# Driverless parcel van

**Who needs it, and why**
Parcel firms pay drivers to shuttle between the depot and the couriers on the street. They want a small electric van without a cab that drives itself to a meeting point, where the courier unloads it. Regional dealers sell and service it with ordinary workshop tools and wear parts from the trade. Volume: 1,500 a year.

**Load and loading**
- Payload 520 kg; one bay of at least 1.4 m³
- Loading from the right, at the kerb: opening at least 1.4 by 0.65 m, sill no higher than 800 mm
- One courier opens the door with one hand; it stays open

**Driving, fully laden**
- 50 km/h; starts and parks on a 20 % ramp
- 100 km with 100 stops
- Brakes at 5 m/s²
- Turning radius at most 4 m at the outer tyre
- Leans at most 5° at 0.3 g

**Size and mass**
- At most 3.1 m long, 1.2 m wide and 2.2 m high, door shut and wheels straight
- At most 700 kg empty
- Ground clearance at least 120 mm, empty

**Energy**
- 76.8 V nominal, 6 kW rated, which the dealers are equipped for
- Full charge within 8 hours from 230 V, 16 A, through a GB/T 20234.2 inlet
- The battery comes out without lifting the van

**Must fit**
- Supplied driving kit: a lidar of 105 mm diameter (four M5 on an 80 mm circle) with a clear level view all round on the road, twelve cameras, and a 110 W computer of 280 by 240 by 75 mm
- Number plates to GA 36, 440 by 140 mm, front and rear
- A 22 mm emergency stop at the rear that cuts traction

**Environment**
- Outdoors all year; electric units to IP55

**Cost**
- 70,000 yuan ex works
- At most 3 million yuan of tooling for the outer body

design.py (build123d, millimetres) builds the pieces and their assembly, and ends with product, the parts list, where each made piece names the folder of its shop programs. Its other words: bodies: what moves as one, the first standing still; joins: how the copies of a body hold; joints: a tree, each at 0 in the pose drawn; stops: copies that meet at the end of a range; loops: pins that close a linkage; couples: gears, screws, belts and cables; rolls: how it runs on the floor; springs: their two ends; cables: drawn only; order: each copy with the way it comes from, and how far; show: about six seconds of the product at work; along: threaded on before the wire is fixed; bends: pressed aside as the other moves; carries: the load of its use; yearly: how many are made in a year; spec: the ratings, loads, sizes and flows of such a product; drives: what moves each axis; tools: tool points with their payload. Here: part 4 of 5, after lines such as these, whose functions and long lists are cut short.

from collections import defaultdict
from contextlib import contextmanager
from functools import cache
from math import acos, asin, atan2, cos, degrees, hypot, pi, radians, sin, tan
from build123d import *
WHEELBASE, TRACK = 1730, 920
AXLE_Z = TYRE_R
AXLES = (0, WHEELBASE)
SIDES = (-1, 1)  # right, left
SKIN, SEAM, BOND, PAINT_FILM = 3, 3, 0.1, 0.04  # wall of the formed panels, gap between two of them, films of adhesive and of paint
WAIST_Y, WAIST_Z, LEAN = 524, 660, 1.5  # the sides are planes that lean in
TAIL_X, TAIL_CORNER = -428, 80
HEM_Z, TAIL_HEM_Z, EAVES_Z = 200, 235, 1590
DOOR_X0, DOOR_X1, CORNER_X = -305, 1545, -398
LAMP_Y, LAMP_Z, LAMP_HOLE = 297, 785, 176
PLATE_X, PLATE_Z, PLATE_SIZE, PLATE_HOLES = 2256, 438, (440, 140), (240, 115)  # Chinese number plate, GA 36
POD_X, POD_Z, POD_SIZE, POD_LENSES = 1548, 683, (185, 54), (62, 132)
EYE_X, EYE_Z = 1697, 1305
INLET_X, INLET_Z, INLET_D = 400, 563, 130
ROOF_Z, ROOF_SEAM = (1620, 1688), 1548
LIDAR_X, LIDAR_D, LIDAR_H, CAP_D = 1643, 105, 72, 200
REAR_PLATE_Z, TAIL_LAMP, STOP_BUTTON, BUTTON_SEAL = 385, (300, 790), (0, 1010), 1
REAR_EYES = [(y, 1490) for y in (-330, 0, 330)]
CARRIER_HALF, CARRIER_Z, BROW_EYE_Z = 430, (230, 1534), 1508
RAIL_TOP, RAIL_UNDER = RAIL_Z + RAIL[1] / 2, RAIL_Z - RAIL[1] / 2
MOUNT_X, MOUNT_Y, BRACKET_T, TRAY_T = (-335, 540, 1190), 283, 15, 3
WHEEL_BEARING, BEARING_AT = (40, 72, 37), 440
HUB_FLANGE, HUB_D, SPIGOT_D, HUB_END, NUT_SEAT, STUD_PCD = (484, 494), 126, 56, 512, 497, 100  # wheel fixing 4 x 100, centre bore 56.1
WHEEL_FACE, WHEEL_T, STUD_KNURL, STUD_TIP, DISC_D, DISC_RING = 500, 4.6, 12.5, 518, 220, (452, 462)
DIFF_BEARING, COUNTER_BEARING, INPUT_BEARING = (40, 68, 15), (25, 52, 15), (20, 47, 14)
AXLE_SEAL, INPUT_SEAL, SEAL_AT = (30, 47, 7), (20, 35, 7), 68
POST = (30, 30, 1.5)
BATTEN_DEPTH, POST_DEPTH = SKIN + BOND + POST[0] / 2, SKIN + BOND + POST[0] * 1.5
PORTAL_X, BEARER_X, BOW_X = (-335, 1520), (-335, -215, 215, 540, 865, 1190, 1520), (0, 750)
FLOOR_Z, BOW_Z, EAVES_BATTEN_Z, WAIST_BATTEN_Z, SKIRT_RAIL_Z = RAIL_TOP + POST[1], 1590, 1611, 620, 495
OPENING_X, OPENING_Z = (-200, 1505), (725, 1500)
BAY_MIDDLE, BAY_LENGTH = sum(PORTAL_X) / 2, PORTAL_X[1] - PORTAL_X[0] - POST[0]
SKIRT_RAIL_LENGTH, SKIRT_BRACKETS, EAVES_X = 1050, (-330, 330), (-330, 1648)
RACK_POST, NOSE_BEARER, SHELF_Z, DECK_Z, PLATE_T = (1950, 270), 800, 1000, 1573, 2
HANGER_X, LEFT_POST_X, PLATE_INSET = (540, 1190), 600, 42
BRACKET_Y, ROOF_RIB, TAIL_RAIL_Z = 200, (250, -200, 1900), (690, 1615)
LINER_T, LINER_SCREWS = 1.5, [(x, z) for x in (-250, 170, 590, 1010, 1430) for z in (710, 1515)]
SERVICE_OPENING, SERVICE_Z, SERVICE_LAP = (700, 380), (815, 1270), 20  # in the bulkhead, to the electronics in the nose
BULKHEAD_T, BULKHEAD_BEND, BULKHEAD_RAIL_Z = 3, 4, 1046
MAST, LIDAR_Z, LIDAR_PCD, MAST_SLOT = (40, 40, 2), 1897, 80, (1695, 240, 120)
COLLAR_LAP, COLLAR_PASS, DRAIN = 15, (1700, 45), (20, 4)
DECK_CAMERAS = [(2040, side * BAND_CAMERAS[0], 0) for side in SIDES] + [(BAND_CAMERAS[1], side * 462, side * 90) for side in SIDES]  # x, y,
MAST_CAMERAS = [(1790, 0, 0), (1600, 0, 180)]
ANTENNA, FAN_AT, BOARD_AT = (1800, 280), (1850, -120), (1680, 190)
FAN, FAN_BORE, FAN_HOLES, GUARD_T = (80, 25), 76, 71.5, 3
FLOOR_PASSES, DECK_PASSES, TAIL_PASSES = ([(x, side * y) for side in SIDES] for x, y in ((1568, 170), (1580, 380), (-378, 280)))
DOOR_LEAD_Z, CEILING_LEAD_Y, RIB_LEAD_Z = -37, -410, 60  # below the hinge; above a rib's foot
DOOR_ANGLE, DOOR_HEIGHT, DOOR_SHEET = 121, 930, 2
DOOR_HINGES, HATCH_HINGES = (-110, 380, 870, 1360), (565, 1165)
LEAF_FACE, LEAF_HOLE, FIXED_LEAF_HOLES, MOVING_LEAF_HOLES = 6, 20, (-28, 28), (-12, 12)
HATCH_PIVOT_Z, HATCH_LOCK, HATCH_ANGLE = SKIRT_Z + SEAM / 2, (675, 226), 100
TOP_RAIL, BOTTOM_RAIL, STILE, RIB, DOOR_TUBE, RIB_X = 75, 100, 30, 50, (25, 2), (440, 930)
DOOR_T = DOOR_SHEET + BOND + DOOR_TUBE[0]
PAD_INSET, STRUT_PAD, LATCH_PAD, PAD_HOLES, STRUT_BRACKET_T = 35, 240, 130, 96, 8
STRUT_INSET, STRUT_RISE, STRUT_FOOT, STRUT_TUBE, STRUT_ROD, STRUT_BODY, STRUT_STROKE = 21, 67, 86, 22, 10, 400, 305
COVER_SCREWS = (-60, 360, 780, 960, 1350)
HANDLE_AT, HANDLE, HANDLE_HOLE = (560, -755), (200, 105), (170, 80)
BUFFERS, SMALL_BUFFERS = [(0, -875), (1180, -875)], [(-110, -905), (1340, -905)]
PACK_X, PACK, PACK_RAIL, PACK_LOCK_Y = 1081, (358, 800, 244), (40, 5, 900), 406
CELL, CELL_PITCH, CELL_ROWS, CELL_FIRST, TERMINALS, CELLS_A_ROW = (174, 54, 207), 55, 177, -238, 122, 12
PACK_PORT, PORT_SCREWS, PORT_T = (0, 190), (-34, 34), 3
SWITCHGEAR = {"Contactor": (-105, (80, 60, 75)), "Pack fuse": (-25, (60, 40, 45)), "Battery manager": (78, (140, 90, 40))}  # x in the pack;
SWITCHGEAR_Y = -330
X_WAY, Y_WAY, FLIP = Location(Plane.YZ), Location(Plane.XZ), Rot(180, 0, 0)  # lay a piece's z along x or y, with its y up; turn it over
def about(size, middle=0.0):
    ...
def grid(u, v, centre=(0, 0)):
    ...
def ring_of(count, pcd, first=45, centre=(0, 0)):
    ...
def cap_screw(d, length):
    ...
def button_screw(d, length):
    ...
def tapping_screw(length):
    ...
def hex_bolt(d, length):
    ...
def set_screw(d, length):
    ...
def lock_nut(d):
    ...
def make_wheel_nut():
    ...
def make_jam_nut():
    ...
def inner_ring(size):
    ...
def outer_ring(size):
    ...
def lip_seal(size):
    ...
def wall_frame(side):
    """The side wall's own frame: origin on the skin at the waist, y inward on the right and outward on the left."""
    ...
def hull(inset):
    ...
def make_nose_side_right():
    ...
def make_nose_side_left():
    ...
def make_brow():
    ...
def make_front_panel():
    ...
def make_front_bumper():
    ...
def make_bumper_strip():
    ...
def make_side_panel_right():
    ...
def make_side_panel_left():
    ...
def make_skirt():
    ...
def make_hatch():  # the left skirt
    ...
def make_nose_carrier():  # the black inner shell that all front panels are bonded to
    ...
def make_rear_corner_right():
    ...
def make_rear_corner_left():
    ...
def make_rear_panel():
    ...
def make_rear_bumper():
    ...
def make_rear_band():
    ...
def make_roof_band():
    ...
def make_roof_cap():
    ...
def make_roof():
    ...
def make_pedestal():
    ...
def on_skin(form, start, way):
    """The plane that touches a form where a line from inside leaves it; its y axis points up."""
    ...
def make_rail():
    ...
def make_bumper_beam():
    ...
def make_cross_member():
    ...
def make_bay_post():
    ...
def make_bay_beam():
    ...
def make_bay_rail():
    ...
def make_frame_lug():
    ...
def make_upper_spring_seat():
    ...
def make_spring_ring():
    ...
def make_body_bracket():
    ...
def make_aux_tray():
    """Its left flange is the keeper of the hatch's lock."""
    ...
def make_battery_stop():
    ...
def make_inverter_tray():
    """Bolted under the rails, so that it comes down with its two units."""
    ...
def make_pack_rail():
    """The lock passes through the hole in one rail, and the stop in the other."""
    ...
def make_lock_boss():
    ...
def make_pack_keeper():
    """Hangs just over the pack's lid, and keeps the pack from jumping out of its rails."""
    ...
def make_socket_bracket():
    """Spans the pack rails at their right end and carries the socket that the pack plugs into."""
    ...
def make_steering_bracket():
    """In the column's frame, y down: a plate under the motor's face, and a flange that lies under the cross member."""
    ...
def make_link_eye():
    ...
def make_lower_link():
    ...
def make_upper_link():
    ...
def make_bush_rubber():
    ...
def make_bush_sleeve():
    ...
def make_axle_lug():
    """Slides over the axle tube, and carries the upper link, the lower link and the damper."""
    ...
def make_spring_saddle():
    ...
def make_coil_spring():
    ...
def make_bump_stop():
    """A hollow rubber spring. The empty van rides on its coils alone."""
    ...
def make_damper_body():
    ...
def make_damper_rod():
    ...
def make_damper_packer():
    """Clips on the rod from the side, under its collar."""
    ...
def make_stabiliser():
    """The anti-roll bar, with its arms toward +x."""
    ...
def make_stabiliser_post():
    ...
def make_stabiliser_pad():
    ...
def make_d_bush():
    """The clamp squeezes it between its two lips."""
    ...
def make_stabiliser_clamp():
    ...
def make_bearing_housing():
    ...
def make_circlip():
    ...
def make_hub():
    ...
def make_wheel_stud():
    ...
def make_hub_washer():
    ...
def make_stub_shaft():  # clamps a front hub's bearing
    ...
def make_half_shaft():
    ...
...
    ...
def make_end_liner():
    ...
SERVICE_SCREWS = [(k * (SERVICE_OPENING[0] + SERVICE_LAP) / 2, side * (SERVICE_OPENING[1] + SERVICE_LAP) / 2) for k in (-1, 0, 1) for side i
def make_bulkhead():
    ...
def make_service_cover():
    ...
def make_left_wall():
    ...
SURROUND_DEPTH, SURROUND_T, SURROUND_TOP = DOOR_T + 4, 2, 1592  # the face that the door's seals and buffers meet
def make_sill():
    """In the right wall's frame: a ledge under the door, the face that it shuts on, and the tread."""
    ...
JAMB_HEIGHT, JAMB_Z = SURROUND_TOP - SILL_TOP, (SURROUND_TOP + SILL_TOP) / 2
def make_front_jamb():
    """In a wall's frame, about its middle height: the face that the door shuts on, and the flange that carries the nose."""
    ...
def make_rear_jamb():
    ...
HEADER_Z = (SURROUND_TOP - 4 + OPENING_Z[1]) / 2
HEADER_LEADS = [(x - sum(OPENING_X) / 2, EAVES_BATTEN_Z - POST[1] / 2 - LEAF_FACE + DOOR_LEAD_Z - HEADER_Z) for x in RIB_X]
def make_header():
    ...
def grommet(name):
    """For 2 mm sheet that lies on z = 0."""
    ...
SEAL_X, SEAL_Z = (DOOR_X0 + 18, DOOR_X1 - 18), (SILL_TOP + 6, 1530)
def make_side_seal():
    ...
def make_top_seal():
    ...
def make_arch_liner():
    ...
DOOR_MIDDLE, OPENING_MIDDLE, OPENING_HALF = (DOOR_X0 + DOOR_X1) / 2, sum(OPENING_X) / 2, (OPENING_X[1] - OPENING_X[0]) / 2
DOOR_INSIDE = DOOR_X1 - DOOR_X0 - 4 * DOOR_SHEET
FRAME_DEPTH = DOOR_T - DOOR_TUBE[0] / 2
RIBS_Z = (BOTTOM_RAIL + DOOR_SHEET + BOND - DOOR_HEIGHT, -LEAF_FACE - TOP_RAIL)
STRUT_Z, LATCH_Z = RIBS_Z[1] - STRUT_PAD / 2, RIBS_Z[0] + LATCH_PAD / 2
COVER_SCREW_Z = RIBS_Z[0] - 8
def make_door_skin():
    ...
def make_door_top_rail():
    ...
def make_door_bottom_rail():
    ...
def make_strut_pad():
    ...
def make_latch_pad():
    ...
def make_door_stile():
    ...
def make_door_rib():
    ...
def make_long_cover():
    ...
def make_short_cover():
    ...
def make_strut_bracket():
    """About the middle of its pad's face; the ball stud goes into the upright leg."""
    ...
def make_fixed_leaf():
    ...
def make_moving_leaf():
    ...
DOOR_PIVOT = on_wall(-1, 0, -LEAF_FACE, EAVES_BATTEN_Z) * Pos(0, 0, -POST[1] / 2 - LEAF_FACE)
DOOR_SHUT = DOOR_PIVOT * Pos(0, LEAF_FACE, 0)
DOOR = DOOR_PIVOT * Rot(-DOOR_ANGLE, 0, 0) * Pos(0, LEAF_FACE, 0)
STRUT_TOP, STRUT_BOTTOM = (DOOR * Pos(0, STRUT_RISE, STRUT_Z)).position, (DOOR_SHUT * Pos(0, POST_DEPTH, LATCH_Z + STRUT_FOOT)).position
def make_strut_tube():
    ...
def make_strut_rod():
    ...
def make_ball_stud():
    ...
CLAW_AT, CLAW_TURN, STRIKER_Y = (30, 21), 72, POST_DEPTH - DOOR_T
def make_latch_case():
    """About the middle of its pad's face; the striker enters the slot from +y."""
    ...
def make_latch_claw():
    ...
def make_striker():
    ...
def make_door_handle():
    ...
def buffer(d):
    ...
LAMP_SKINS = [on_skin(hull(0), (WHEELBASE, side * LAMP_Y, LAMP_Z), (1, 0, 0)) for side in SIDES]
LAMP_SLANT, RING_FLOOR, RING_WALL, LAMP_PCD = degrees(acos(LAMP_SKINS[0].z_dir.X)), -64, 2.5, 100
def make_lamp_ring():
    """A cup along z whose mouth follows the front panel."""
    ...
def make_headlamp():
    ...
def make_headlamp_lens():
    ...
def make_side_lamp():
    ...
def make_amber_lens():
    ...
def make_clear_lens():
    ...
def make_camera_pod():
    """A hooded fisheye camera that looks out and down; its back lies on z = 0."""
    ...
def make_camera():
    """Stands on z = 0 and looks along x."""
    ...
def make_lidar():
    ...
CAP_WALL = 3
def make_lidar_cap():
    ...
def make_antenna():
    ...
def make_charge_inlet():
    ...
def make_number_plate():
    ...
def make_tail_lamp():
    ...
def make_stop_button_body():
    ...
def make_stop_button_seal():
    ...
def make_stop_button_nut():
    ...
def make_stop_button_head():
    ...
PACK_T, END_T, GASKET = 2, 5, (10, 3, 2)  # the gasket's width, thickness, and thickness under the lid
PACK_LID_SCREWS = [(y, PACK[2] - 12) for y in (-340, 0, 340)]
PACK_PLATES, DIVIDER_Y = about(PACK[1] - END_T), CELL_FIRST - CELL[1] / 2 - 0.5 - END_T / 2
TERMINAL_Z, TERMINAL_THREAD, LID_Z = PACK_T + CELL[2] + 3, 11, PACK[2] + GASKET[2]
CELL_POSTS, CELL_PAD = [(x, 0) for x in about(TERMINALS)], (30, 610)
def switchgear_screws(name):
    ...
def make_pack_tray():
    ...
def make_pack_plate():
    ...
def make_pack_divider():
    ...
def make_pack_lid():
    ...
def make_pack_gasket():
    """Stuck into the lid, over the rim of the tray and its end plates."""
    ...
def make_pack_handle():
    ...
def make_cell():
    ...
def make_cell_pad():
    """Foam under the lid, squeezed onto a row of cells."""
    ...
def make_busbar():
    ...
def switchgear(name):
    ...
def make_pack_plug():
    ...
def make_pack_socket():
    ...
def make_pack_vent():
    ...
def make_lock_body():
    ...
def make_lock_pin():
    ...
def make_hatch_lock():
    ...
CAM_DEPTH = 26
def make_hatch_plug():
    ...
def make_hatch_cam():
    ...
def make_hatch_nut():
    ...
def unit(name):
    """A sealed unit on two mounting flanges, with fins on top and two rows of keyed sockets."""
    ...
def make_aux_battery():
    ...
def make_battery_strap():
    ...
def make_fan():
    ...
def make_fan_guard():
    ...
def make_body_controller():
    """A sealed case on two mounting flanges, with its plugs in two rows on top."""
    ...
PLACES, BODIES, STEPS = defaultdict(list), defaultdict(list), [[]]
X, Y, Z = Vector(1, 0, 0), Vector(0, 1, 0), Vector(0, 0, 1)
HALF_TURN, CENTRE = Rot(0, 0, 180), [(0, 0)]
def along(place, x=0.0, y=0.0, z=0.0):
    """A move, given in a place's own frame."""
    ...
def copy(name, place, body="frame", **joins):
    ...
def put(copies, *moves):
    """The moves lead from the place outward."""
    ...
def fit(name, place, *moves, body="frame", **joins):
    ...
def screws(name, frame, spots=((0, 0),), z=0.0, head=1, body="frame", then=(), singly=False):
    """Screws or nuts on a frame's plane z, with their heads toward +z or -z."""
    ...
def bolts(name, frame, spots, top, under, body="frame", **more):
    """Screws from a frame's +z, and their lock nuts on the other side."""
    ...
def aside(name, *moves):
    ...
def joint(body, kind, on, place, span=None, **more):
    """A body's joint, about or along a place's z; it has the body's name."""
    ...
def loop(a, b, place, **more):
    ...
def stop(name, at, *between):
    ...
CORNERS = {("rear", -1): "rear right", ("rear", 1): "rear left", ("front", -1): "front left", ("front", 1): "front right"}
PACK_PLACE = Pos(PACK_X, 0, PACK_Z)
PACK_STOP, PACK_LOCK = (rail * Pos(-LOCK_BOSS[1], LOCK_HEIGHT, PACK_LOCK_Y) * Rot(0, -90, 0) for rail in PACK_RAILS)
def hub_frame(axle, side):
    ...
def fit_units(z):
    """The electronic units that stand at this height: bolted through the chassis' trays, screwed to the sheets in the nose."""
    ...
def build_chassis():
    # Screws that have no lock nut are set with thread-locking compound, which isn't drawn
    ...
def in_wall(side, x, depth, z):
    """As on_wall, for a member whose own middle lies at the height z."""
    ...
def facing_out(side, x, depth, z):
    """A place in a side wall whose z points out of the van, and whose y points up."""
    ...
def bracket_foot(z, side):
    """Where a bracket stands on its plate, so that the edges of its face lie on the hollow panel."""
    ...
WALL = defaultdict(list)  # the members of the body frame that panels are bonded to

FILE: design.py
def weld_body_frame():
    floor = FLOOR_Z - POST[1] / 2
    bearers, portals = [], defaultdict(list)
    rail = {side: in_wall(side, BAY_MIDDLE, POST_DEPTH, FLOOR_Z + POST[1] / 2 + 0.33) * X_WAY for side in SIDES}
    bottom = {-1: fit("Long rail", rail[-1])}
    for x in BEARER_X:
        bearers.append(fit("Bearer", Pos(x, 0, floor) * Y_WAY, Z * -60, weld=[] if x in PORTAL_X else bottom[-1]))
    bottom[1] = fit("Long rail", rail[1], Z * 60, weld=bearers[1:-1])
    for x, bearer in zip(PORTAL_X, (bearers[0], bearers[-1])):
        for side in SIDES:
            portals[side].append(fit("Post", in_wall(side, x, POST_DEPTH, (FLOOR_Z + BOW_UNDER) / 2) * Rot(0, 0, 90 + 90 * side), Z * 60, weld=[bearer, bottom[side]]))
        WALL["bows"].append(fit("Portal bow", Pos(x, 0, BOW_Z) * Y_WAY, Z * 60, weld=[posts[-1] for posts in portals.values()]))
    cants = []
    for side in SIDES:
        out, posts = along(wall_frame(side), y=side * 60), portals[side]
        rails = [fit("Liner rail" if side > 0 else "Long rail", on_wall(side, BAY_MIDDLE, POST_DEPTH, z) * X_WAY, out, weld=posts) for z in (SILL_RAIL_Z, HEADER_RAIL_Z)]
        cants.append(fit("Long rail", in_wall(side, BAY_MIDDLE, POST_DEPTH, BOW_Z + 0.33) * X_WAY, out, weld=WALL["bows"]))
        middle = fit("Wall post", on_wall(side, LEFT_POST_X if side > 0 else OPENING_X[0] - POST[0] / 2, POST_DEPTH, sum(OPENING_Z) / 2), out, weld=rails)
        batten = lambda z, hosts: fit("Batten", on_wall(side, sum(BATTEN_X) / 2, BATTEN_DEPTH, z) * X_WAY, out, weld=hosts)
        waist = batten(WAIST_BATTEN_Z, bottom[side])
        hangers = [fit("Hanger", on_wall(side, x, BATTEN_DEPTH, sum(HANGER_Z) / 2), out, weld=[waist, bottom[side]]) for x in HANGER_X]
        WALL["side", side] = [waist, fit("Skirt rail", on_wall(side, WHEELBASE / 2, BATTEN_DEPTH, SKIRT_RAIL_Z) * X_WAY, out, weld=hangers)]
        WALL["corner", side] = fit("Rear batten", on_wall(side, BATTEN_X[0] - POST[0] / 2, BATTEN_DEPTH, sum(REAR_BATTEN_Z) / 2), out, weld=posts[0])
        fit("Eaves batten" if side > 0 else "Hinge batten", on_wall(side, sum(EAVES_X) / 2, BATTEN_DEPTH, EAVES_BATTEN_Z) * X_WAY, out, weld=cants[-1])
        WALL["rails", side], WALL["posts", side] = rails, posts
        if side > 0:
            WALL["left"] = [batten(z, host) for z, host in zip((SILL_RAIL_Z, HEADER_RAIL_Z), rails)]
        else:
            jambs = [middle, posts[1]]
            fit("Sill", wall_frame(side), Z * 20, out * 3, weld=[rails[0], posts[1]])
            sheet = lambda name, x, z, hosts: fit(name, facing_out(side, x, SURROUND_DEPTH + SURROUND_T, z), out, weld=hosts)
            WALL["surround"] = [sheet("Rear jamb", (OPENING_X[0] + DOOR_X0) / 2, JAMB_Z, middle), sheet("Header", sum(OPENING_X) / 2, HEADER_Z, [rails[1], cants[-1]])]
            for x, end, jamb in zip(OPENING_X, SIDES, jambs):
                fit("Jamb plate", DOOR_SHUT * Pos(x, POST_DEPTH, LATCH_Z + STRUT_FOOT / 2) * Rot(0, 0, 90 + 90 * end) * X_WAY, X * end * -40, weld=jamb)
        WALL["nose", side] = fit("Front jamb", on_wall(side, 0, 0, JAMB_Z) * Rot(90 + 90 * side, 0, 0), out, weld=posts[1])
    WALL["bows"] += [fit("Roof bow", Pos(x, 0, BOW_Z) * Y_WAY, Z * 60, weld=cants) for x in BOW_X]
    WALL["bearers"] = bearers
    WALL["bulkhead"] = fit("Bulkhead rail", Pos(BAY_ENDS[1] + BOND + POST[0] / 2, 0, BULKHEAD_RAIL_Z) * Y_WAY, X * -100, weld=[ends[1] for ends in portals.values()])
    nose_floor = fit("Nose floor", Pos(0, 0, FLOOR_Z), X * 100, weld=bearers[-1])
    fit("Nose bearer", Pos(RACK_POST[0], 0, floor) * Y_WAY, Z * -60, weld=nose_floor)
    shelf = fit("Shelf", Pos(0, 0, SHELF_Z), X * 100, weld=[ends[1] for ends in portals.values()])
    posts = [fit("Rack post", Pos(RACK_POST[0], side * RACK_POST[1], (DECK_Z + FLOOR_Z + PLATE_T) / 2), Z * 1000, weld=[nose_floor, shelf]) for side in SIDES]
    deck = fit("Sensor deck", Pos(0, 0, DECK_Z), X * 100, weld=[WALL["bows"][1], *posts])
    for side, lamp in zip(SIDES, LAMP_SKINS):
        for name, z, plate, panel in (("Floor bracket", FLOOR_Z, nose_floor, "carrier"), ("Shelf bracket", SHELF_Z, shelf, "carrier"), ("Band bracket", DECK_Z, deck, "band")):
            WALL[panel].append(fit(name, bracket_foot(z, side), Z * 40, weld=plate))
        fit("Lamp bracket", Pos(lamp.origin.X + RING_FLOOR, side * LAMP_Y, FLOOR_Z + PLATE_T), X * 200, weld=nose_floor)
    mast = fit("Mast", Pos(LIDAR_X, 0, (MAST_FOOT + LIDAR_Z - MAST_PLATE_T) / 2), Z * 60, weld=deck)
    fit("Mast stay", Pos(sum(STAY_X) / 2, 0, MAST_FOOT + PLATE_T + 1 + POST[1] / 2) * X_WAY, Z * 60, weld=[deck, mast])
    fit("Camera shelf", Pos(0, 0, CAMERA_SHELF_Z), Z * 150, weld=mast)
    fit("Lidar seat", Pos(LIDAR_X, 0, LIDAR_Z - MAST_PLATE_T), Z * 40, weld=mast)
    WALL["ribs"] = [fit("Roof rib", Pos(0, side * ROOF_RIB[0], BOW_Z + POST[1] / 2), Z * 60, weld=WALL["bows"][1:]) for side in SIDES]


def line_bay():
    middle, behind = sum(BAY_ENDS) / 2, X * -2000
    floor = fit("Floor", Pos(sum(FLOOR_ENDS) / 2, 0, FLOOR_Z), behind, glue=WALL["bearers"])
    ceiling = fit("Ceiling", Pos(middle, 0, CEILING_Z), behind, glue=WALL["bows"][2:])
    fit("Bulkhead", Pos(BAY_ENDS[1], 0, 0) * HALF_TURN, behind, glue=[floor, ceiling, WALL["bulkhead"]])
    for z in SERVICE_Z:
        cover = Pos(BAY_ENDS[1] - BULKHEAD_T, 0, z) * HALF_TURN * X_WAY
        fit("Service cover", cover, X * -40)
        screws("Tapping screw 4.8x9.5", cover, SERVICE_SCREWS, LINER_T)
    depth, height = LINER_DEPTH - BOND, (CEILING_Z - 3 + LINER_FOOT) / 2
    liner = on_wall(1, BAY_MIDDLE, depth, height) * Y_WAY
    fit("Left liner", liner, behind)
    screws("Tapping screw 4.8x9.5", liner, [(x - BAY_MIDDLE, z - height) for x, z in LINER_SCREWS], LINER_T)
    fit("Right liner", facing_out(-1, BAY_MIDDLE, LINER_DEPTH + LINER_T, (OPENING_Z[0] - 3 + LINER_FOOT) / 2), behind, glue=[WALL["rails", -1][0], "Long rail-1"])
    fit("End liner", Pos(BAY_ENDS[0], 0, 0), X * -100, glue=[floor, ceiling])
    WALL["tail"] = [fit("Tail rail", Pos(0, 0, z), X * -60, glue=[WALL["posts", side][0] for side in SIDES]) for z in TAIL_RAIL_Z]
    for x, host in zip(AXLES, (floor, "Nose floor-1")):
        for side in SIDES:
            fit("Arch liner", Pos(x, 0, AXLE_Z) * Rot(0, 0, 90 - 90 * side), Z * -5, Y * side * 300, glue=host)


def fit_grommets(name, host, frame, spots, body="frame"):
    for spot in spots:
        fit(name, frame * Pos(spot), along(frame, z=10), body=body, snap=host)


def fit_electronics():
    floor, shelf, deck = (z + PLATE_T for z in (FLOOR_Z, SHELF_Z, DECK_Z))
    for name, spots in (("Nose floor", FLOOR_PASSES), ("Shelf", DECK_PASSES), ("Sensor deck", DECK_PASSES)):
        fit_grommets("Large grommet", f"{name}-1", PLACES[name][0], spots)
    for rail, z in zip(WALL["tail"], TAIL_RAIL_Z):
        fit_grommets("Grommet", rail, Pos(0, 0, z - 2), TAIL_PASSES)
    fit_grommets("Grommet", "Sensor deck-1", Pos(LIDAR_X, 0, deck) * FLIP, CENTRE)
    fit_grommets("Small grommet", "Header-1", PLACES["Header"][0], HEADER_LEADS)
    fit_grommets("Small grommet", "Ceiling-1", Pos(0, 0, CEILING_Z + LINER_T - 2), [(x, CEILING_LEAD_Y) for x in RIB_X])
    for z in (floor, shelf):
        fit_units(z)
    fit("Fan", Pos(*FAN_AT, shelf), Z * 30)
    for z, way in ((SHELF_Z - GUARD_T, -1), (shelf + FAN[1], 1)):
        fit("Fan guard", Pos(*FAN_AT, z), Z * way * 30)
    bolts("Cap screw M4x40", Pos(), grid(FAN_HOLES, FAN_HOLES, FAN_AT), shelf + FAN[1] + GUARD_T, SHELF_Z - GUARD_T)
    for cameras, z, t in ((DECK_CAMERAS, deck, PLATE_T), (MAST_CAMERAS, CAMERA_SHELF_Z + 3, 3)):
        for x, y, heading in cameras:
            fit("Camera", Pos(x, y, z) * Rot(0, 0, heading), along(Rot(0, 0, heading), 40))
        screws("Cap screw M5x10", Pos(), [c[:2] for c in cameras], z - t, -1)
    for side, skin in zip(SIDES, LAMP_SKINS):
        at = Pos(skin.origin) * X_WAY * Rot(0, 0, 90 - 60 * side)
        fit("Lamp ring", at, X * 100)
        put([copy("Headlamp", at), copy("Headlamp lens", at)], X * 120)
        screws("Cap screw M5x14", at, ring_of(3, LAMP_PCD, 0), RING_FLOOR - 3, -1)
    fit("Antenna", Pos(*ANTENNA, deck), Y * 250)
    screws("Cap screw M5x10", Pos(), [ANTENNA], DECK_Z, -1)
    fit("Lidar", Pos(LIDAR_X, 0, LIDAR_Z), Z * 40)
    screws("Cap screw M5x12", Pos(LIDAR_X, 0), ring_of(4, LIDAR_PCD), LIDAR_Z - MAST_PLATE_T, -1)


def stuck_on(name, host, start, way):
    touch = on_skin(hull(0), start, way)
    return fit(name, Location(touch.offset(BOND)), touch.z_dir * 30, glue=host)


def number_plate(place):
    fit("Number plate", place * Pos(0, 0, PAINT_FILM), along(place, z=30))
    bolts("Button screw M5x12", place, grid(*PLATE_HOLES), PAINT_FILM + 1.5, -SKIN)

def clad_body():
    # Panels are bonded with beads of elastic polyurethane, which also fills their seams; each bead is drawn as a film
    here = Pos()
    carrier = fit("Nose carrier", here, X * 200, glue=WALL["carrier"])
    for side, word in zip(SIDES, ("right", "left")):
        out = Y * side
        nose = fit(f"Nose side {word}", here, out * 100 + X * 100, glue=[WALL["nose", side], carrier])
        fit(f"Side panel {word}", here, out * 100, glue=WALL["side", side])
        fit(f"Rear corner {word}", here, out * 100, glue=WALL["corner", side])
        stuck_on("Camera pod", nose, (EYE_X, 0, EYE_Z), out)
        lamp = on_wall(side, POD_X, 0, POD_Z) * Rot(-90 * side, 0, 0)
        put([copy("Side lamp", lamp, glue=nose), copy("Amber lens", lamp * Pos(POD_LENSES[0], 0)), copy("Clear lens", lamp * Pos(POD_LENSES[1], 0))], out * 30)
    fit("Left wall", facing_out(1, DOOR_MIDDLE, SKIN, (EAVES_Z + WAIST_Z) / 2), Y * 60, glue=WALL["left"])
    fit("Charge inlet", facing_out(-1, INLET_X, 0, INLET_Z), Y * -50, glue="Side panel right-1")
    with aside("skirt", Z * -12, Y * -100):
        skirt = fit("Skirt", here)
        brackets = [on_wall(-1, WHEELBASE / 2 + x, SKIN + BOND, SKIRT_RAIL_Z) * Pos(0, 0, -POST[1] / 2) for x in SKIRT_BRACKETS]
        for at in brackets:
            fit("Skirt bracket", at, Y * 40, glue=skirt)
    for at in brackets:
        screws("Tapping screw 4.8x9.5", at, [(0, BATTEN_DEPTH + 7 - SKIN - BOND)], -2, -1)
    with aside("front bumper", X * 500):
        fit("Front bumper", here, glue=carrier)
        number_plate(Pos(PLATE_X, 0, PLATE_Z) * X_WAY)
    for name in ("Bumper strip", "Front panel", "Brow"):
        fit(name, here, X * 100, glue=carrier)
    stuck_on("Camera pod", "Brow-1", (WHEELBASE, 0, BROW_EYE_Z), X)
    with aside("rear panel", X * -100):
        panel = fit("Rear panel", here, glue=WALL["tail"])
        for y, z in REAR_EYES:
            stuck_on("Camera pod", panel, (0, y, z), -X)
        for side in SIDES:
            stuck_on("Tail lamp", panel, (0, side * TAIL_LAMP[0], TAIL_LAMP[1]), -X)
        button = Pos(TAIL_X - BUTTON_SEAL, *STOP_BUTTON) * HALF_TURN * X_WAY
        parts = put([copy("Stop button body", button), copy("Stop button head", button, "stop button"), copy("Stop button seal", button)], X * -60)
        fit("Stop button nut", button * Pos(0, 0, -BUTTON_SEAL), X * 60)
        joint("stop button", "slide", "frame", button, [-5, 0], holds_by=parts[:2])
    with aside("rear bumper", X * -100):
        fit("Rear bumper", here, glue=[WALL["tail"][0], "Bumper beam-1"])
        number_plate(Pos(TAIL_X, 0, REAR_PLATE_Z) * HALF_TURN * X_WAY)
    fit("Rear band", here, X * -100, glue=WALL["tail"][1])
    fit("Roof band", here, X * 550, glue=WALL["band"])
    fit("Roof", here, Z * 100, glue=WALL["ribs"])
    cap = fit("Roof cap", here, Z * 400, glue=WALL["ribs"])
    for side in SIDES:
        half = Pos(0, 0, ROOF_Z[1] + BOND + DOOR_SHEET / 2) * Rot(90 - 90 * side, 0, 0) * Pos(0, 0, -DOOR_SHEET / 2)
        collar = fit("Mast collar", half, Z * 5, Y * side * 100, glue=cap)
        fit_grommets("Small grommet", collar, Pos(0, 0, ROOF_Z[1] + BOND), [(COLLAR_PASS[0], side * COLLAR_PASS[1])])
    fit("Pedestal", here, Z * 320, glue=cap)
    top = Pos(LIDAR_X, 0, LIDAR_Z + LIDAR_H + 3)
    fit("Lidar cap", top, Z * 30)
    screws("Button screw M4x10", top, ring_of(3, 60), CAP_WALL)


def hinge(pivot, moving, body, way):
    """Both leaves of a hinge; the moving one lies at its own place."""
    put([copy("Fixed leaf", pivot), copy("Moving leaf", moving, body)], way)


def leaf_screws(name, leaf, holes, body, **more):
    screws(name, leaf, [(x, LEAF_HOLE) for x in holes], LEAF_FACE - 2.5, -1, body, **more)


def build_door():
    door, inward = "door", along(DOOR, y=1)
    pad_x = [OPENING_MIDDLE + end * (OPENING_HALF - PAD_INSET) for end in SIDES]
    on_pad = lambda x, end, z: DOOR * Pos(x, DOOR_T, z) * Rot(0, 90 - 90 * end, 0)
    member = lambda name, x, z, turn=Pos(), **joins: fit(name, DOOR * Pos(x, FRAME_DEPTH, z) * turn, inward * 60, body=door, **joins)
    leaves = [DOOR_PIVOT * Pos(x, 0) * Rot(-DOOR_ANGLE, 0, 0) * Rot(0, 180, 0) for x in DOOR_HINGES]
    with aside(door, Y * -150):
        rail = member("Door top rail", DOOR_MIDDLE, RIBS_Z[1] + TOP_RAIL / 2, X_WAY)
        uprights = [member("Door stile", x, sum(RIBS_Z) / 2, weld=rail) for x in about(DOOR_INSIDE - STILE, DOOR_MIDDLE)] + [member("Door rib", x, sum(RIBS_Z) / 2, weld=rail) for x in RIB_X]
        bottom = member("Door bottom rail", DOOR_MIDDLE, RIBS_Z[0] - BOTTOM_RAIL / 2, X_WAY, weld=uprights)
        for x in pad_x:
            member("Strut pad", x, STRUT_Z, weld=rail)
            member("Latch pad", x, LATCH_Z, weld=bottom)
        skin = fit("Door skin", DOOR, inward * -60, body=door, glue=[rail, bottom, *uprights])
        fit("Door handle", DOOR * Pos(HANDLE_AT[0], 0, HANDLE_AT[1]) * Y_WAY, inward * -40, body=door, glue=skin)
        for x, end, word in zip(pad_x, SIDES, ("rear", "front")):
            holes = [(0, z) for z in about(PAD_HOLES)]
            fit("Strut bracket", on_pad(x, end, STRUT_Z), inward * 30, body=door)
            screws("Tapping screw 4.8x16", on_pad(x, end, STRUT_Z) * Rot(-90, 0, 0), holes, STRUT_BRACKET_T, body=door)
            latch = on_pad(x, end, LATCH_Z)
            put([copy("Latch case", latch, door), copy("Latch claw", latch, f"{word} latch")], inward * 30)
            screws("Tapping screw 4.8x13", latch * Rot(-90, 0, 0), holes, 3, body=door)
            joint(f"{word} latch", "hinge", door, latch * Pos(0, *CLAW_AT) * X_WAY, [-CLAW_TURN, 0])
        inner_wall = DOOR * Pos(0, DOOR_T - DOOR_TUBE[1], 0) * Rot(-90, 0, 0)
        fit_grommets("Small grommet", rail, inner_wall, [(x, -DOOR_LEAD_Z) for x in RIB_X], door)
        for x, rib in zip(RIB_X, uprights[2:]):
            fit_grommets("Small grommet", rib, inner_wall, [(x, -RIBS_Z[0] - RIB_LEAD_Z)], door)
        for name in ("Long cover", "Short cover"):
            fit(name, DOOR, inward * 40, body=door)
        screws("Tapping screw 4.8x9.5", DOOR * Rot(-90, 0, 0), [(x, -COVER_SCREW_Z) for x in COVER_SCREWS], DOOR_T + LINER_T, body=door)
        for name, spots in (("Buffer", BUFFERS), ("Small buffer", SMALL_BUFFERS)):
            put([copy(name, DOOR * Pos(x, DOOR_T, z) * Rot(-90, 0, 0), door, glue=bottom) for x, z in spots], inward * 20)
        for x, leaf in zip(DOOR_HINGES, leaves):
            hinge(DOOR_PIVOT * Pos(x, 0), leaf, door, along(DOOR, z=30))
            leaf_screws("Tapping screw 4.8x9.5", leaf, MOVING_LEAF_HOLES, door)
    for x in DOOR_HINGES:
        leaf_screws("Tapping screw 4.8x9.5", DOOR_PIVOT * Pos(x, 0), FIXED_LEAF_HOLES, "frame", then=[Z * -100, Y * -200])
    joint(door, "hinge", "frame", DOOR_PIVOT * Pos(DOOR_MIDDLE, 0) * X_WAY, [0, DOOR_ANGLE], holds_by=["Strut tube-1", "Strut rod-1"])
    for x, end, word in zip(OPENING_X, SIDES, ("rear", "front")):
        across, tube, rod = X * -end, f"{word} strut", f"{word} strut rod"
        top, foot = (Location(Plane(ball + X * (x - end * STRUT_INSET), x_dir=STRUT_BOTTOM - STRUT_TOP, z_dir=across)) for ball in (STRUT_TOP, STRUT_BOTTOM))
        fit("Striker", DOOR_SHUT * Pos(x - end * 10, POST_DEPTH, LATCH_Z) * Rot(0, -90 * end, 0), across * 20)
        parts = put([copy("Strut tube", top, tube), copy("Strut rod", top, rod), copy("Ball stud", top, door), copy("Ball stud", foot)], across * 30)
        joint(tube, "hinge", door, top)
        joint(rod, "slide", tube, top * X_WAY, [-STRUT_STROKE, 0])
        stop(rod, 0, *parts[:2])
        loop(rod, "frame", foot)
    stop(door, 0, *parts[:2])
    stop(door, DOOR_ANGLE, "Buffer-1", "Sill-1")
    for x, jamb in zip(SEAL_X, (WALL["surround"][0], WALL["nose", -1])):
        fit("Side seal", on_wall(-1, x, SURROUND_DEPTH, (SEAL_Z[0] + SEAL_Z[1] - 8) / 2) * HALF_TURN, Y * -20, glue=jamb)
    fit("Top seal", on_wall(-1, DOOR_MIDDLE, SURROUND_DEPTH, SEAL_Z[1]) * Rot(0, 90, 0) * FLIP, Y * -20, glue=[*WALL["surround"], WALL["nose", -1]])


def build_pack():
    pack = "pack"
    with aside(pack, Y * 1000):
        tray = fit("Pack tray", PACK_PLACE, body=pack)
        plates = [fit("Pack plate", PACK_PLACE * Pos(0, y) * Y_WAY, Z * 260, body=pack, weld=tray) for y in PACK_PLATES]
        fit("Pack divider", PACK_PLACE * Pos(0, DIVIDER_Y) * Y_WAY, Z * 260, body=pack, weld=tray)
        fit("Pack handle", PACK_PLACE * Pos(0, PACK[1] / 2, PACK[2] / 2 - 20), Y * 30, body=pack, weld=plates[1])
        for name, (x, _) in SWITCHGEAR.items():
            fit(name, PACK_PLACE * Pos(x, SWITCHGEAR_Y, PACK_T), Z * 260, body=pack)
            screws("Button screw M5x10", PACK_PLACE, switchgear_screws(name), 0, -1, pack)
        cell_y = lambda k: CELL_FIRST + k * CELL_PITCH
        cells = [(side * CELL_ROWS / 2, cell_y(k)) for side in SIDES for k in range(CELLS_A_ROW)]
        put([copy("Cell", PACK_PLACE * Pos(x, y, PACK_T), pack) for x, y in cells], Z * 260)  # the insulating sheets between and round them aren't drawn
        bar = lambda x, y, turn: copy("Busbar", PACK_PLACE * Pos(x, y, TERMINAL_Z) * Rot(0, 0, turn), pack)
        bars = [bar(side * (CELL_ROWS + (-1) ** k * TERMINALS) / 2, cell_y(k + 0.5), 90) for side in SIDES for k in range(CELLS_A_ROW - 1)]
        put(bars + [bar(0, cell_y(CELLS_A_ROW - 1), 0)], Z * 50)
        string_ends = [(x, CELL_FIRST) for x in about(CELL_ROWS - TERMINALS)]
        screws("Cap screw M6x10", PACK_PLACE, [post for x, y in cells for u, _ in CELL_POSTS if (post := (x + u, y)) not in string_ends], TERMINAL_Z + 3, body=pack)
        screws("Cap screw M6x10", PACK_PLACE, string_ends, TERMINAL_Z, body=pack)
        for name, side in (("Pack plug", -1), ("Pack vent", 1)):
            port = PACK_PLACE * Pos(PACK_PORT[0], side * PACK[1] / 2, PACK_PORT[1]) * Rot(0, 0, 90 + 90 * side) * Y_WAY
            fit(name, port, Y * side * 30, body=pack)
            screws("Cap screw M5x8", port, [(x, 0) for x in PORT_SCREWS], PORT_T, body=pack)
        with aside("pack lid", Z * 50):
            lid = fit("Pack lid", PACK_PLACE, body=pack)
            fit("Pack gasket", PACK_PLACE, Z * -40, body=pack, glue=lid)
            put([copy("Cell pad", PACK_PLACE * Pos(x, PACK[1] / 2 - GASKET[0] - 2 - CELL_PAD[1] / 2, PACK_T + CELL[2]), pack, glue=lid) for x in about(TERMINALS)], Z * -40)
        for side in SIDES:
            screws("Tapping screw 4.8x9.5", PACK_PLACE * X_WAY, PACK_LID_SCREWS, side * (PACK[0] / 2 + LINER_T), side, pack)
    parts = put([copy("Lock body", PACK_LOCK), copy("Lock pin", PACK_LOCK, "lock pin")], X * 30)
    joint("lock pin", "slide", "frame", PACK_LOCK, [0, 13], holds_by=parts)
    joint(pack, "slide", "frame", PACK_PLACE * Rot(-90, 0, 0), [0, PACK[1] + 60], comes_out=True, after={"hatch lock": 90, "hatch": HATCH_ANGLE, "lock pin": 13})
    stop(pack, 0, plates[0], "Cap screw M12x30-1")


def build_hatch():
    hatch, cam = "hatch", "hatch lock"
    pivots = [on_wall(1, x, -LEAF_FACE, HATCH_PIVOT_Z) * Y_WAY for x in HATCH_HINGES]
    lock = facing_out(1, HATCH_LOCK[0], 0, HATCH_LOCK[1])
    with aside(hatch, Y * 100):
        panel = fit("Hatch", Pos(), body=hatch)
        fit("Hatch stiffener", on_wall(1, WHEELBASE / 2, SKIN, HATCH_PIVOT_Z - LEAF_HOLE) * Y_WAY, Y * -30, body=hatch, glue=panel)
        for at in pivots:
            hinge(at, at * HALF_TURN, hatch, Y * 30)
            leaf_screws("Tapping screw 4.8x13", at * HALF_TURN, MOVING_LEAF_HOLES, hatch)
        parts = put([copy("Hatch lock", lock, hatch), copy("Hatch plug", lock, cam)], Y * 40)
        fit("Hatch nut", lock, Y * -40, body=hatch)
    for at in pivots:
        leaf_screws("Tapping screw 4.8x13", at, FIXED_LEAF_HOLES, "frame")
    from_below = [X * -260, Z * -120]
    fit("Hatch cam", lock, along(lock, z=-10), *from_below, body=cam)
    screws("Button screw M4x10", lock, z=-CAM_DEPTH - 2, head=-1, body=cam, then=from_below)
    joint(hatch, "hinge", "frame", on_wall(1, WHEELBASE / 2, -LEAF_FACE, HATCH_PIVOT_Z) * X_WAY, [0, HATCH_ANGLE], holds_by="hand", after={cam: 90})
    joint(cam, "hinge", hatch, lock, [0, 90], holds_by=parts)


def build_van():
    build_chassis()
    with aside("body frame", Z * 200):
        weld_body_frame()
    screws("Cap screw M10x16", Pos(), [(x, side * MOUNT_Y) for x in MOUNT_X for side in SIDES], RAIL_TOP + POST[2], then=[Z * 30], singly=True)
    line_bay()
    fit_electronics()
    clad_body()
    build_door()
    build_pack()
    build_hatch()
    for axle, side in CORNERS:
        frame, wheel = hub_frame(axle, side), f"{CORNERS[axle, side]} wheel"
        put([copy("Wheel", frame, wheel), copy("Tyre", frame, wheel)], along(frame, z=200))
        screws("Wheel nut", frame, ring_of(4, STUD_PCD, 0), WHEEL_FACE + WHEEL_T, body=wheel)


def placed(name, piece):
    return [at * piece for at in PLACES[name]]


build_van()

if __name__ == "__main__":
    assembly = Compound(children=[
        *placed("Bumper beam", make_bumper_beam()),  # Bumper beam
        *placed("Rail", make_rail()),  # Rail
        *placed("Cross member", make_cross_member()),  # Cross member
        *placed("Bay post", make_bay_post()),  # Bay post
        *placed("Upper spring seat", make_upper_spring_seat()),  # Upper spring seat
        *placed("Spring ring", make_spring_ring()),  # Spring ring
        *placed("Frame lug", make_frame_lug()),  # Frame lug
        *placed("Bay beam", make_bay_beam()),  # Bay beam
        *placed("Stabiliser post", make_stabiliser_post()),  # Stabiliser post
        *placed("Stabiliser pad", make_stabiliser_pad()),  # Stabiliser pad
        *placed("Steering bracket", make_steering_bracket()),  # Steering bracket
        *placed("Bay rail", make_bay_rail()),  # Bay rail
        *placed("Aux tray", make_aux_tray()),  # Aux tray
        *placed("Battery stop", make_battery_stop()),  # Battery stop
        *placed("Pack rail", make_pack_rail()),  # Pack rail
        *placed("Socket bracket", make_socket_bracket()),  # Socket bracket
        *placed("Lock boss", make_lock_boss()),  # Lock boss
        *placed("Pack keeper", make_pack_keeper()),  # Pack keeper
        *placed("Body bracket", make_body_bracket()),  # Body bracket
        *placed("Cap screw M12x30", cap_screw(12, 30)),  # Cap screw M12x30
        *placed("Inverter tray", make_inverter_tray()),  # Inverter tray
        *placed("Inverter", unit("Inverter")),  # Inverter
        *placed("Cap screw M5x16", cap_screw(5, 16)),  # Cap screw M5x16
        *placed("Lock nut M5", lock_nut(5)),  # Lock nut M5
        *placed("Converter", unit("Converter")),  # Converter
        *placed("Cap screw M10x16", cap_screw(10, 16)),  # Cap screw M10x16
        *placed("Bump stop", make_bump_stop()),  # Bump stop
        *placed("Gear case", make_gear_case()),  # Gear case
        *placed("Axle seal", lip_seal(AXLE_SEAL)),  # Axle seal
        *placed("Input seal", lip_seal(INPUT_SEAL)),  # Input seal
        *placed("Breather plug", make_breather_plug()),  # Breather plug
        *placed("Axle tube", make_axle_tube()),  # Axle tube
        *placed("Inner flange", make_inner_flange()),  # Inner flange
        *placed("Axle lug", make_axle_lug()),  # Axle lug
        *placed("Outer flange", make_outer_flange()),  # Outer flange
        *placed("Spring saddle", make_spring_saddle()),  # Spring saddle
        *placed("Cap screw M10x40", cap_screw(10, 40)),  # Cap screw M10x40
        *placed("Differential", make_differential()),  # Differential
        *placed("Side gear", make_side_gear()),  # Side gear
        *placed("Ring gear", make_ring_gear()),  # Ring gear
        *placed("Cap screw M8x20", cap_screw(8, 20)),  # Cap screw M8x20
        *placed("Differential bearing inner ring", inner_ring(DIFF_BEARING)),  # Differential bearing inner ring
        *placed("Differential bearing outer ring", outer_ring(DIFF_BEARING)),  # Differential bearing outer ring
        *placed("Counter shaft", make_counter_shaft()),  # Counter shaft
        *placed("Key", make_key()),  # Key
        *placed("Counter gear", make_counter_gear()),  # Counter gear
        *placed("Counter bearing inner ring", inner_ring(COUNTER_BEARING)),  # Counter bearing inner ring
        *placed("Counter bearing outer ring", outer_ring(COUNTER_BEARING)),  # Counter bearing outer ring
        *placed("Input shaft", make_input_shaft()),  # Input shaft
        *placed("Input bearing inner ring", inner_ring(INPUT_BEARING)),  # Input bearing inner ring
        *placed("Input bearing outer ring", outer_ring(INPUT_BEARING)),  # Input bearing outer ring
        *placed("Case dowel", make_case_dowel()),  # Case dowel
        *placed("Case plug", make_case_plug()),  # Case plug
        *placed("Cap screw M8x16", cap_screw(8, 16)),  # Cap screw M8x16
        *placed("Motor stator", make_motor_stator()),  # Motor stator
        *placed("Motor rotor", make_motor_rotor()),  # Motor rotor
        *placed("Hex bolt M10x25", hex_bolt(10, 25)),  # Hex bolt M10x25
        *placed("Park bracket", make_park_bracket()),  # Park bracket
        *placed("Cap screw M10x25", cap_screw(10, 25)),  # Cap screw M10x25
        *placed("Park disc", make_park_disc()),  # Park disc
        *placed("Set screw M6x8", set_screw(6, 8)),  # Set screw M6x8
        *placed("Park caliper", make_park_caliper()),  # Park caliper
        *placed("Half shaft", make_half_shaft()),  # Half shaft
        *placed("Hub washer", make_hub_washer()),  # Hub washer
        *placed("Bearing housing", make_bearing_housing()),  # Bearing housing
        *placed("Wheel bearing inner ring", inner_ring(WHEEL_BEARING)),  # Wheel bearing inner ring
        *placed("Wheel bearing outer ring", outer_ring(WHEEL_BEARING)),  # Wheel bearing outer ring
        *placed("Circlip", make_circlip()),  # Circlip
        *placed("Hub", make_hub()),  # Hub
        *placed("Wheel stud", make_wheel_stud()),  # Wheel stud
        *placed("Hub nut", make_hub_nut()),  # Hub nut
        *placed("Hub cap", make_hub_cap()),  # Hub cap
        *placed("Brake disc", make_brake_disc()),  # Brake disc
        *placed("Caliper", make_caliper()),  # Caliper
        *placed("Lower link", make_lower_link()),  # Lower link
        *placed("Link eye", make_link_eye()),  # Link eye
        *placed("Bush rubber", make_bush_rubber()),  # Bush rubber
        *placed("Bush sleeve", make_bush_sleeve()),  # Bush sleeve
        *placed("Hex bolt M12x70", hex_bolt(12, 70)),  # Hex bolt M12x70
        *placed("Lock nut M12", lock_nut(12)),  # Lock nut M12
        *placed("Upper link", make_upper_link()),  # Upper link
        *placed("Damper body", make_damper_body()),  # Damper body
        *placed("Damper rod", make_damper_rod()),  # Damper rod
        *placed("Damper sleeve", make_bush_sleeve()),  # Damper sleeve
        *placed("Coil spring", make_coil_spring()),  # Coil spring
        *placed("Damper packer", make_damper_packer()),  # Damper packer
        *placed("Stabiliser", make_stabiliser()),  # Stabiliser
        *placed("Stabiliser bush", make_d_bush()),  # Stabiliser bush
        *placed("Slide bush", make_d_bush()),  # Slide bush
        *placed("Stabiliser clamp", make_stabiliser_clamp()),  # Stabiliser clamp
        *placed("Front beam", make_front_beam()),  # Front beam
        *placed("Kingpin eye", make_kingpin_eye()),  # Kingpin eye
        *placed("Rack plate", make_rack_plate()),  # Rack plate
        *placed("Knuckle", make_knuckle()),  # Knuckle
        *placed("King bush", make_king_bush()),  # King bush
        *placed("Kingpin", make_kingpin()),  # Kingpin
        *placed("Set screw M8x16", set_screw(8, 16)),  # Set screw M8x16
        *placed("Stub shaft", make_stub_shaft()),  # Stub shaft
        *placed("Rack housing", make_rack_housing()),  # Rack housing
        *placed("Rack", make_rack()),  # Rack
        *placed("Pinion", make_pinion()),  # Pinion
        *placed("Tie rod", make_tie_rod()),  # Tie rod
        *placed("Jam nut", make_jam_nut()),  # Jam nut
        *placed("Rod end", make_rod_end()),  # Rod end
        *placed("Rod end ball", make_rod_end_ball()),  # Rod end ball
        *placed("Cap screw M10x20", cap_screw(10, 20)),  # Cap screw M10x20
        *placed("Hex bolt M12x35", hex_bolt(12, 35)),  # Hex bolt M12x35
        *placed("Yoke", make_yoke()),  # Yoke
        *placed("Cross", make_cross()),  # Cross
        *placed("Slip tube", make_slip_tube()),  # Slip tube
        *placed("Slip shaft", make_slip_shaft()),  # Slip shaft
        *placed("Set screw M6x6", set_screw(6, 6)),  # Set screw M6x6
        *placed("Steering motor", make_steering_motor()),  # Steering motor
        *placed("Steering output", make_steering_output()),  # Steering output
        *placed("Charger", unit("Charger")),  # Charger
        *placed("Chassis controller", unit("Chassis controller")),  # Chassis controller
        *placed("Fuse box", unit("Fuse box")),  # Fuse box
        *placed("Cap screw M5x12", cap_screw(5, 12)),  # Cap screw M5x12
        *placed("Aux battery", make_aux_battery()),  # Aux battery
        *placed("Battery strap", make_battery_strap()),  # Battery strap
        *placed("Cap screw M5x14", cap_screw(5, 14)),  # Cap screw M5x14
        *placed("Pack socket", make_pack_socket()),  # Pack socket
        *placed("Long rail", make_long_rail()),  # Long rail
        *placed("Bearer", make_bearer()),  # Bearer
        *placed("Post", make_post()),  # Post
        *placed("Portal bow", make_portal_bow()),  # Portal bow
        *placed("Wall post", make_wall_post()),  # Wall post
        *placed("Batten", make_batten()),  # Batten
        *placed("Hanger", make_hanger()),  # Hanger
        *placed("Skirt rail", make_skirt_rail()),  # Skirt rail
        *placed("Rear batten", make_rear_batten()),  # Rear batten
        *placed("Hinge batten", make_hinge_batten()),  # Hinge batten
        *placed("Sill", make_sill()),  # Sill
        *placed("Rear jamb", make_rear_jamb()),  # Rear jamb
        *placed("Header", make_header()),  # Header
        *placed("Jamb plate", make_jamb_plate()),  # Jamb plate
        *placed("Front jamb", make_front_jamb()),  # Front jamb
        *placed("Liner rail", make_liner_rail()),  # Liner rail
        *placed("Eaves batten", make_eaves_batten()),  # Eaves batten
        *placed("Roof bow", make_roof_bow()),  # Roof bow
        *placed("Bulkhead rail", make_bulkhead_rail()),  # Bulkhead rail
        *placed("Nose floor", make_nose_floor()),  # Nose floor
        *placed("Nose bearer", make_nose_bearer()),  # Nose bearer
        *placed("Shelf", make_shelf()),  # Shelf
        *placed("Rack post", make_rack_post()),  # Rack post
        *placed("Sensor deck", make_sensor_deck()),  # Sensor deck
        *placed("Floor bracket", make_floor_bracket()),  # Floor bracket
        *placed("Shelf bracket", make_shelf_bracket()),  # Shelf bracket
        *placed("Band bracket", make_band_bracket()),  # Band bracket
        *placed("Lamp bracket", make_lamp_bracket()),  # Lamp bracket
        *placed("Mast", make_mast()),  # Mast
        *placed("Mast stay", make_mast_stay()),  # Mast stay
        *placed("Camera shelf", make_camera_shelf()),  # Camera shelf
        *placed("Lidar seat", make_lidar_seat()),  # Lidar seat
        *placed("Roof rib", make_roof_rib()),  # Roof rib
        *placed("Floor", make_floor()),  # Floor
        *placed("Ceiling", make_ceiling()),  # Ceiling
        *placed("Bulkhead", make_bulkhead()),  # Bulkhead
        *placed("Service cover", make_service_cover()),  # Service cover
        *placed("Tapping screw 4.8x9.5", tapping_screw(9.5)),  # Tapping screw 4.8x9.5
        *placed("Left liner", make_left_liner()),  # Left liner
        *placed("Right liner", make_right_liner()),  # Right liner
        *placed("End liner", make_end_liner()),  # End liner
        *placed("Tail rail", make_tail_rail()),  # Tail rail
        *placed("Arch liner", make_arch_liner()),  # Arch liner
        *placed("Large grommet", grommet("Large grommet")),  # Large grommet
        *placed("Grommet", grommet("Grommet")),  # Grommet
        *placed("Small grommet", grommet("Small grommet")),  # Small grommet
        *placed("Brake booster", unit("Brake booster")),  # Brake booster
        *placed("Tapping screw 4.8x13", tapping_screw(13)),  # Tapping screw 4.8x13
        *placed("Speaker", unit("Speaker")),  # Speaker
        *placed("Computer", unit("Computer")),  # Computer
        *placed("Modem", unit("Modem")),  # Modem
        *placed("Body controller", make_body_controller()),  # Body controller
        *placed("Fan", make_fan()),  # Fan
        *placed("Fan guard", make_fan_guard()),  # Fan guard
        *placed("Cap screw M4x40", cap_screw(4, 40)),  # Cap screw M4x40
        *placed("Lock nut M4", lock_nut(4)),  # Lock nut M4
        *placed("Camera", make_camera()),  # Camera
        *placed("Cap screw M5x10", cap_screw(5, 10)),  # Cap screw M5x10
        *placed("Lamp ring", make_lamp_ring()),  # Lamp ring
        *placed("Headlamp", make_headlamp()),  # Headlamp
        *placed("Headlamp lens", make_headlamp_lens()),  # Headlamp lens
        *placed("Antenna", make_antenna()),  # Antenna
        *placed("Lidar", make_lidar()),  # Lidar
        *placed("Nose carrier", make_nose_carrier()),  # Nose carrier
        *placed("Nose side right", make_nose_side_right()),  # Nose side right
        *placed("Side panel right", make_side_panel_right()),  # Side panel right
        *placed("Rear corner right", make_rear_corner_right()),  # Rear corner right
        *placed("Camera pod", make_camera_pod()),  # Camera pod
        *placed("Side lamp", make_side_lamp()),  # Side lamp
        *placed("Amber lens", make_amber_lens()),  # Amber lens
        *placed("Clear lens", make_clear_lens()),  # Clear lens
        *placed("Nose side left", make_nose_side_left()),  # Nose side left
        *placed("Side panel left", make_side_panel_left()),  # Side panel left
        *placed("Rear corner left", make_rear_corner_left()),  # Rear corner left
        *placed("Left wall", make_left_wall()),  # Left wall
        *placed("Charge inlet", make_charge_inlet()),  # Charge inlet
        *placed("Skirt", make_skirt()),  # Skirt
        *placed("Skirt bracket", make_skirt_bracket()),  # Skirt bracket
        *placed("Front bumper", make_front_bumper()),  # Front bumper
        *placed("Number plate", make_number_plate()),  # Number plate
        *placed("Button screw M5x12", button_screw(5, 12)),  # Button screw M5x12
        *placed("Bumper strip", make_bumper_strip()),  # Bumper strip
        *placed("Front panel", make_front_panel()),  # Front panel
        *placed("Brow", make_brow()),  # Brow
        *placed("Rear panel", make_rear_panel()),  # Rear panel
        *placed("Tail lamp", make_tail_lamp()),  # Tail lamp
        *placed("Stop button body", make_stop_button_body()),  # Stop button body
        *placed("Stop button head", make_stop_button_head()),  # Stop button head
        *placed("Stop button seal", make_stop_button_seal()),  # Stop button seal
        *placed("Stop button nut", make_stop_button_nut()),  # Stop button nut
        *placed("Rear bumper", make_rear_bumper()),  # Rear bumper
        *placed("Rear band", make_rear_band()),  # Rear band
        *placed("Roof band", make_roof_band()),  # Roof band
        *placed("Roof", make_roof()),  # Roof
        *placed("Roof cap", make_roof_cap()),  # Roof cap
        *placed("Mast collar", make_mast_collar()),  # Mast collar
        *placed("Pedestal", make_pedestal()),  # Pedestal
        *placed("Lidar cap", make_lidar_cap()),  # Lidar cap
        *placed("Button screw M4x10", button_screw(4, 10)),  # Button screw M4x10
        *placed("Door top rail", make_door_top_rail()),  # Door top rail
        *placed("Door stile", make_door_stile()),  # Door stile
        *placed("Door rib", make_door_rib()),  # Door rib
        *placed("Door bottom rail", make_door_bottom_rail()),  # Door bottom rail
        *placed("Strut pad", make_strut_pad()),  # Strut pad
        *placed("Latch pad", make_latch_pad()),  # Latch pad
        *placed("Door skin", make_door_skin()),  # Door skin
        *placed("Door handle", make_door_handle()),  # Door handle
        *placed("Strut bracket", make_strut_bracket()),  # Strut bracket
        *placed("Tapping screw 4.8x16", tapping_screw(16)),  # Tapping screw 4.8x16
        *placed("Latch case", make_latch_case()),  # Latch case
        *placed("Latch claw", make_latch_claw()),  # Latch claw
        *placed("Long cover", make_long_cover()),  # Long cover
        *placed("Short cover", make_short_cover()),  # Short cover
        *placed("Buffer", buffer(36)),  # Buffer
        *placed("Small buffer", buffer(20)),  # Small buffer
        *placed("Fixed leaf", make_fixed_leaf()),  # Fixed leaf
        *placed("Moving leaf", make_moving_leaf()),  # Moving leaf
        *placed("Striker", make_striker()),  # Striker
        *placed("Strut tube", make_strut_tube()),  # Strut tube
        *placed("Strut rod", make_strut_rod()),  # Strut rod
        *placed("Ball stud", make_ball_stud()),  # Ball stud
        *placed("Side seal", make_side_seal()),  # Side seal
        *placed("Top seal", make_top_seal()),  # Top seal
        *placed("Pack tray", make_pack_tray()),  # Pack tray
        *placed("Pack plate", make_pack_plate()),  # Pack plate
        *placed("Pack divider", make_pack_divider()),  # Pack divider
        *placed("Pack handle", make_pack_handle()),  # Pack handle
        *placed("Contactor", switchgear("Contactor")),  # Contactor
        *placed("Button screw M5x10", button_screw(5, 10)),  # Button screw M5x10
        *placed("Pack fuse", switchgear("Pack fuse")),  # Pack fuse
        *placed("Battery manager", switchgear("Battery manager")),  # Battery manager
        *placed("Cell", make_cell()),  # Cell
        *placed("Busbar", make_busbar()),  # Busbar
        *placed("Cap screw M6x10", cap_screw(6, 10)),  # Cap screw M6x10
        *placed("Pack plug", make_pack_plug()),  # Pack plug
        *placed("Cap screw M5x8", cap_screw(5, 8)),  # Cap screw M5x8
        *placed("Pack vent", make_pack_vent()),  # Pack vent
        *placed("Pack lid", make_pack_lid()),  # Pack lid
        *placed("Pack gasket", make_pack_gasket()),  # Pack gasket
        *placed("Cell pad", make_cell_pad()),  # Cell pad
        *placed("Lock body", make_lock_body()),  # Lock body
        *placed("Lock pin", make_lock_pin()),  # Lock pin
        *placed("Hatch", make_hatch()),  # Hatch
        *placed("Hatch stiffener", make_hatch_stiffener()),  # Hatch stiffener
        *placed("Hatch lock", make_hatch_lock()),  # Hatch lock

        *placed("Hatch plug", make_hatch_plug()),  # Hatch plug
        *placed("Hatch nut", make_hatch_nut()),  # Hatch nut
        *placed("Hatch cam", make_hatch_cam()),  # Hatch cam
        *placed("Wheel", make_wheel()),  # Wheel
        *placed("Tyre", make_tyre()),  # Tyre
        *placed("Wheel nut", make_wheel_nut()),  # Wheel nut
    ])

# ================================================================ Product

STEEL, AXLE_STEEL, SHEET, ALLOY, ALLOY_SHEET, GEAR_STEEL = "mild steel S235", "structural steel S355", "steel DC01", "aluminium 6063-T6", "aluminium 5052-H32", "case-hardening steel 16MnCr5"
BLACK, WHITE, GREY = "black paint", "white paint", "dark grey paint"
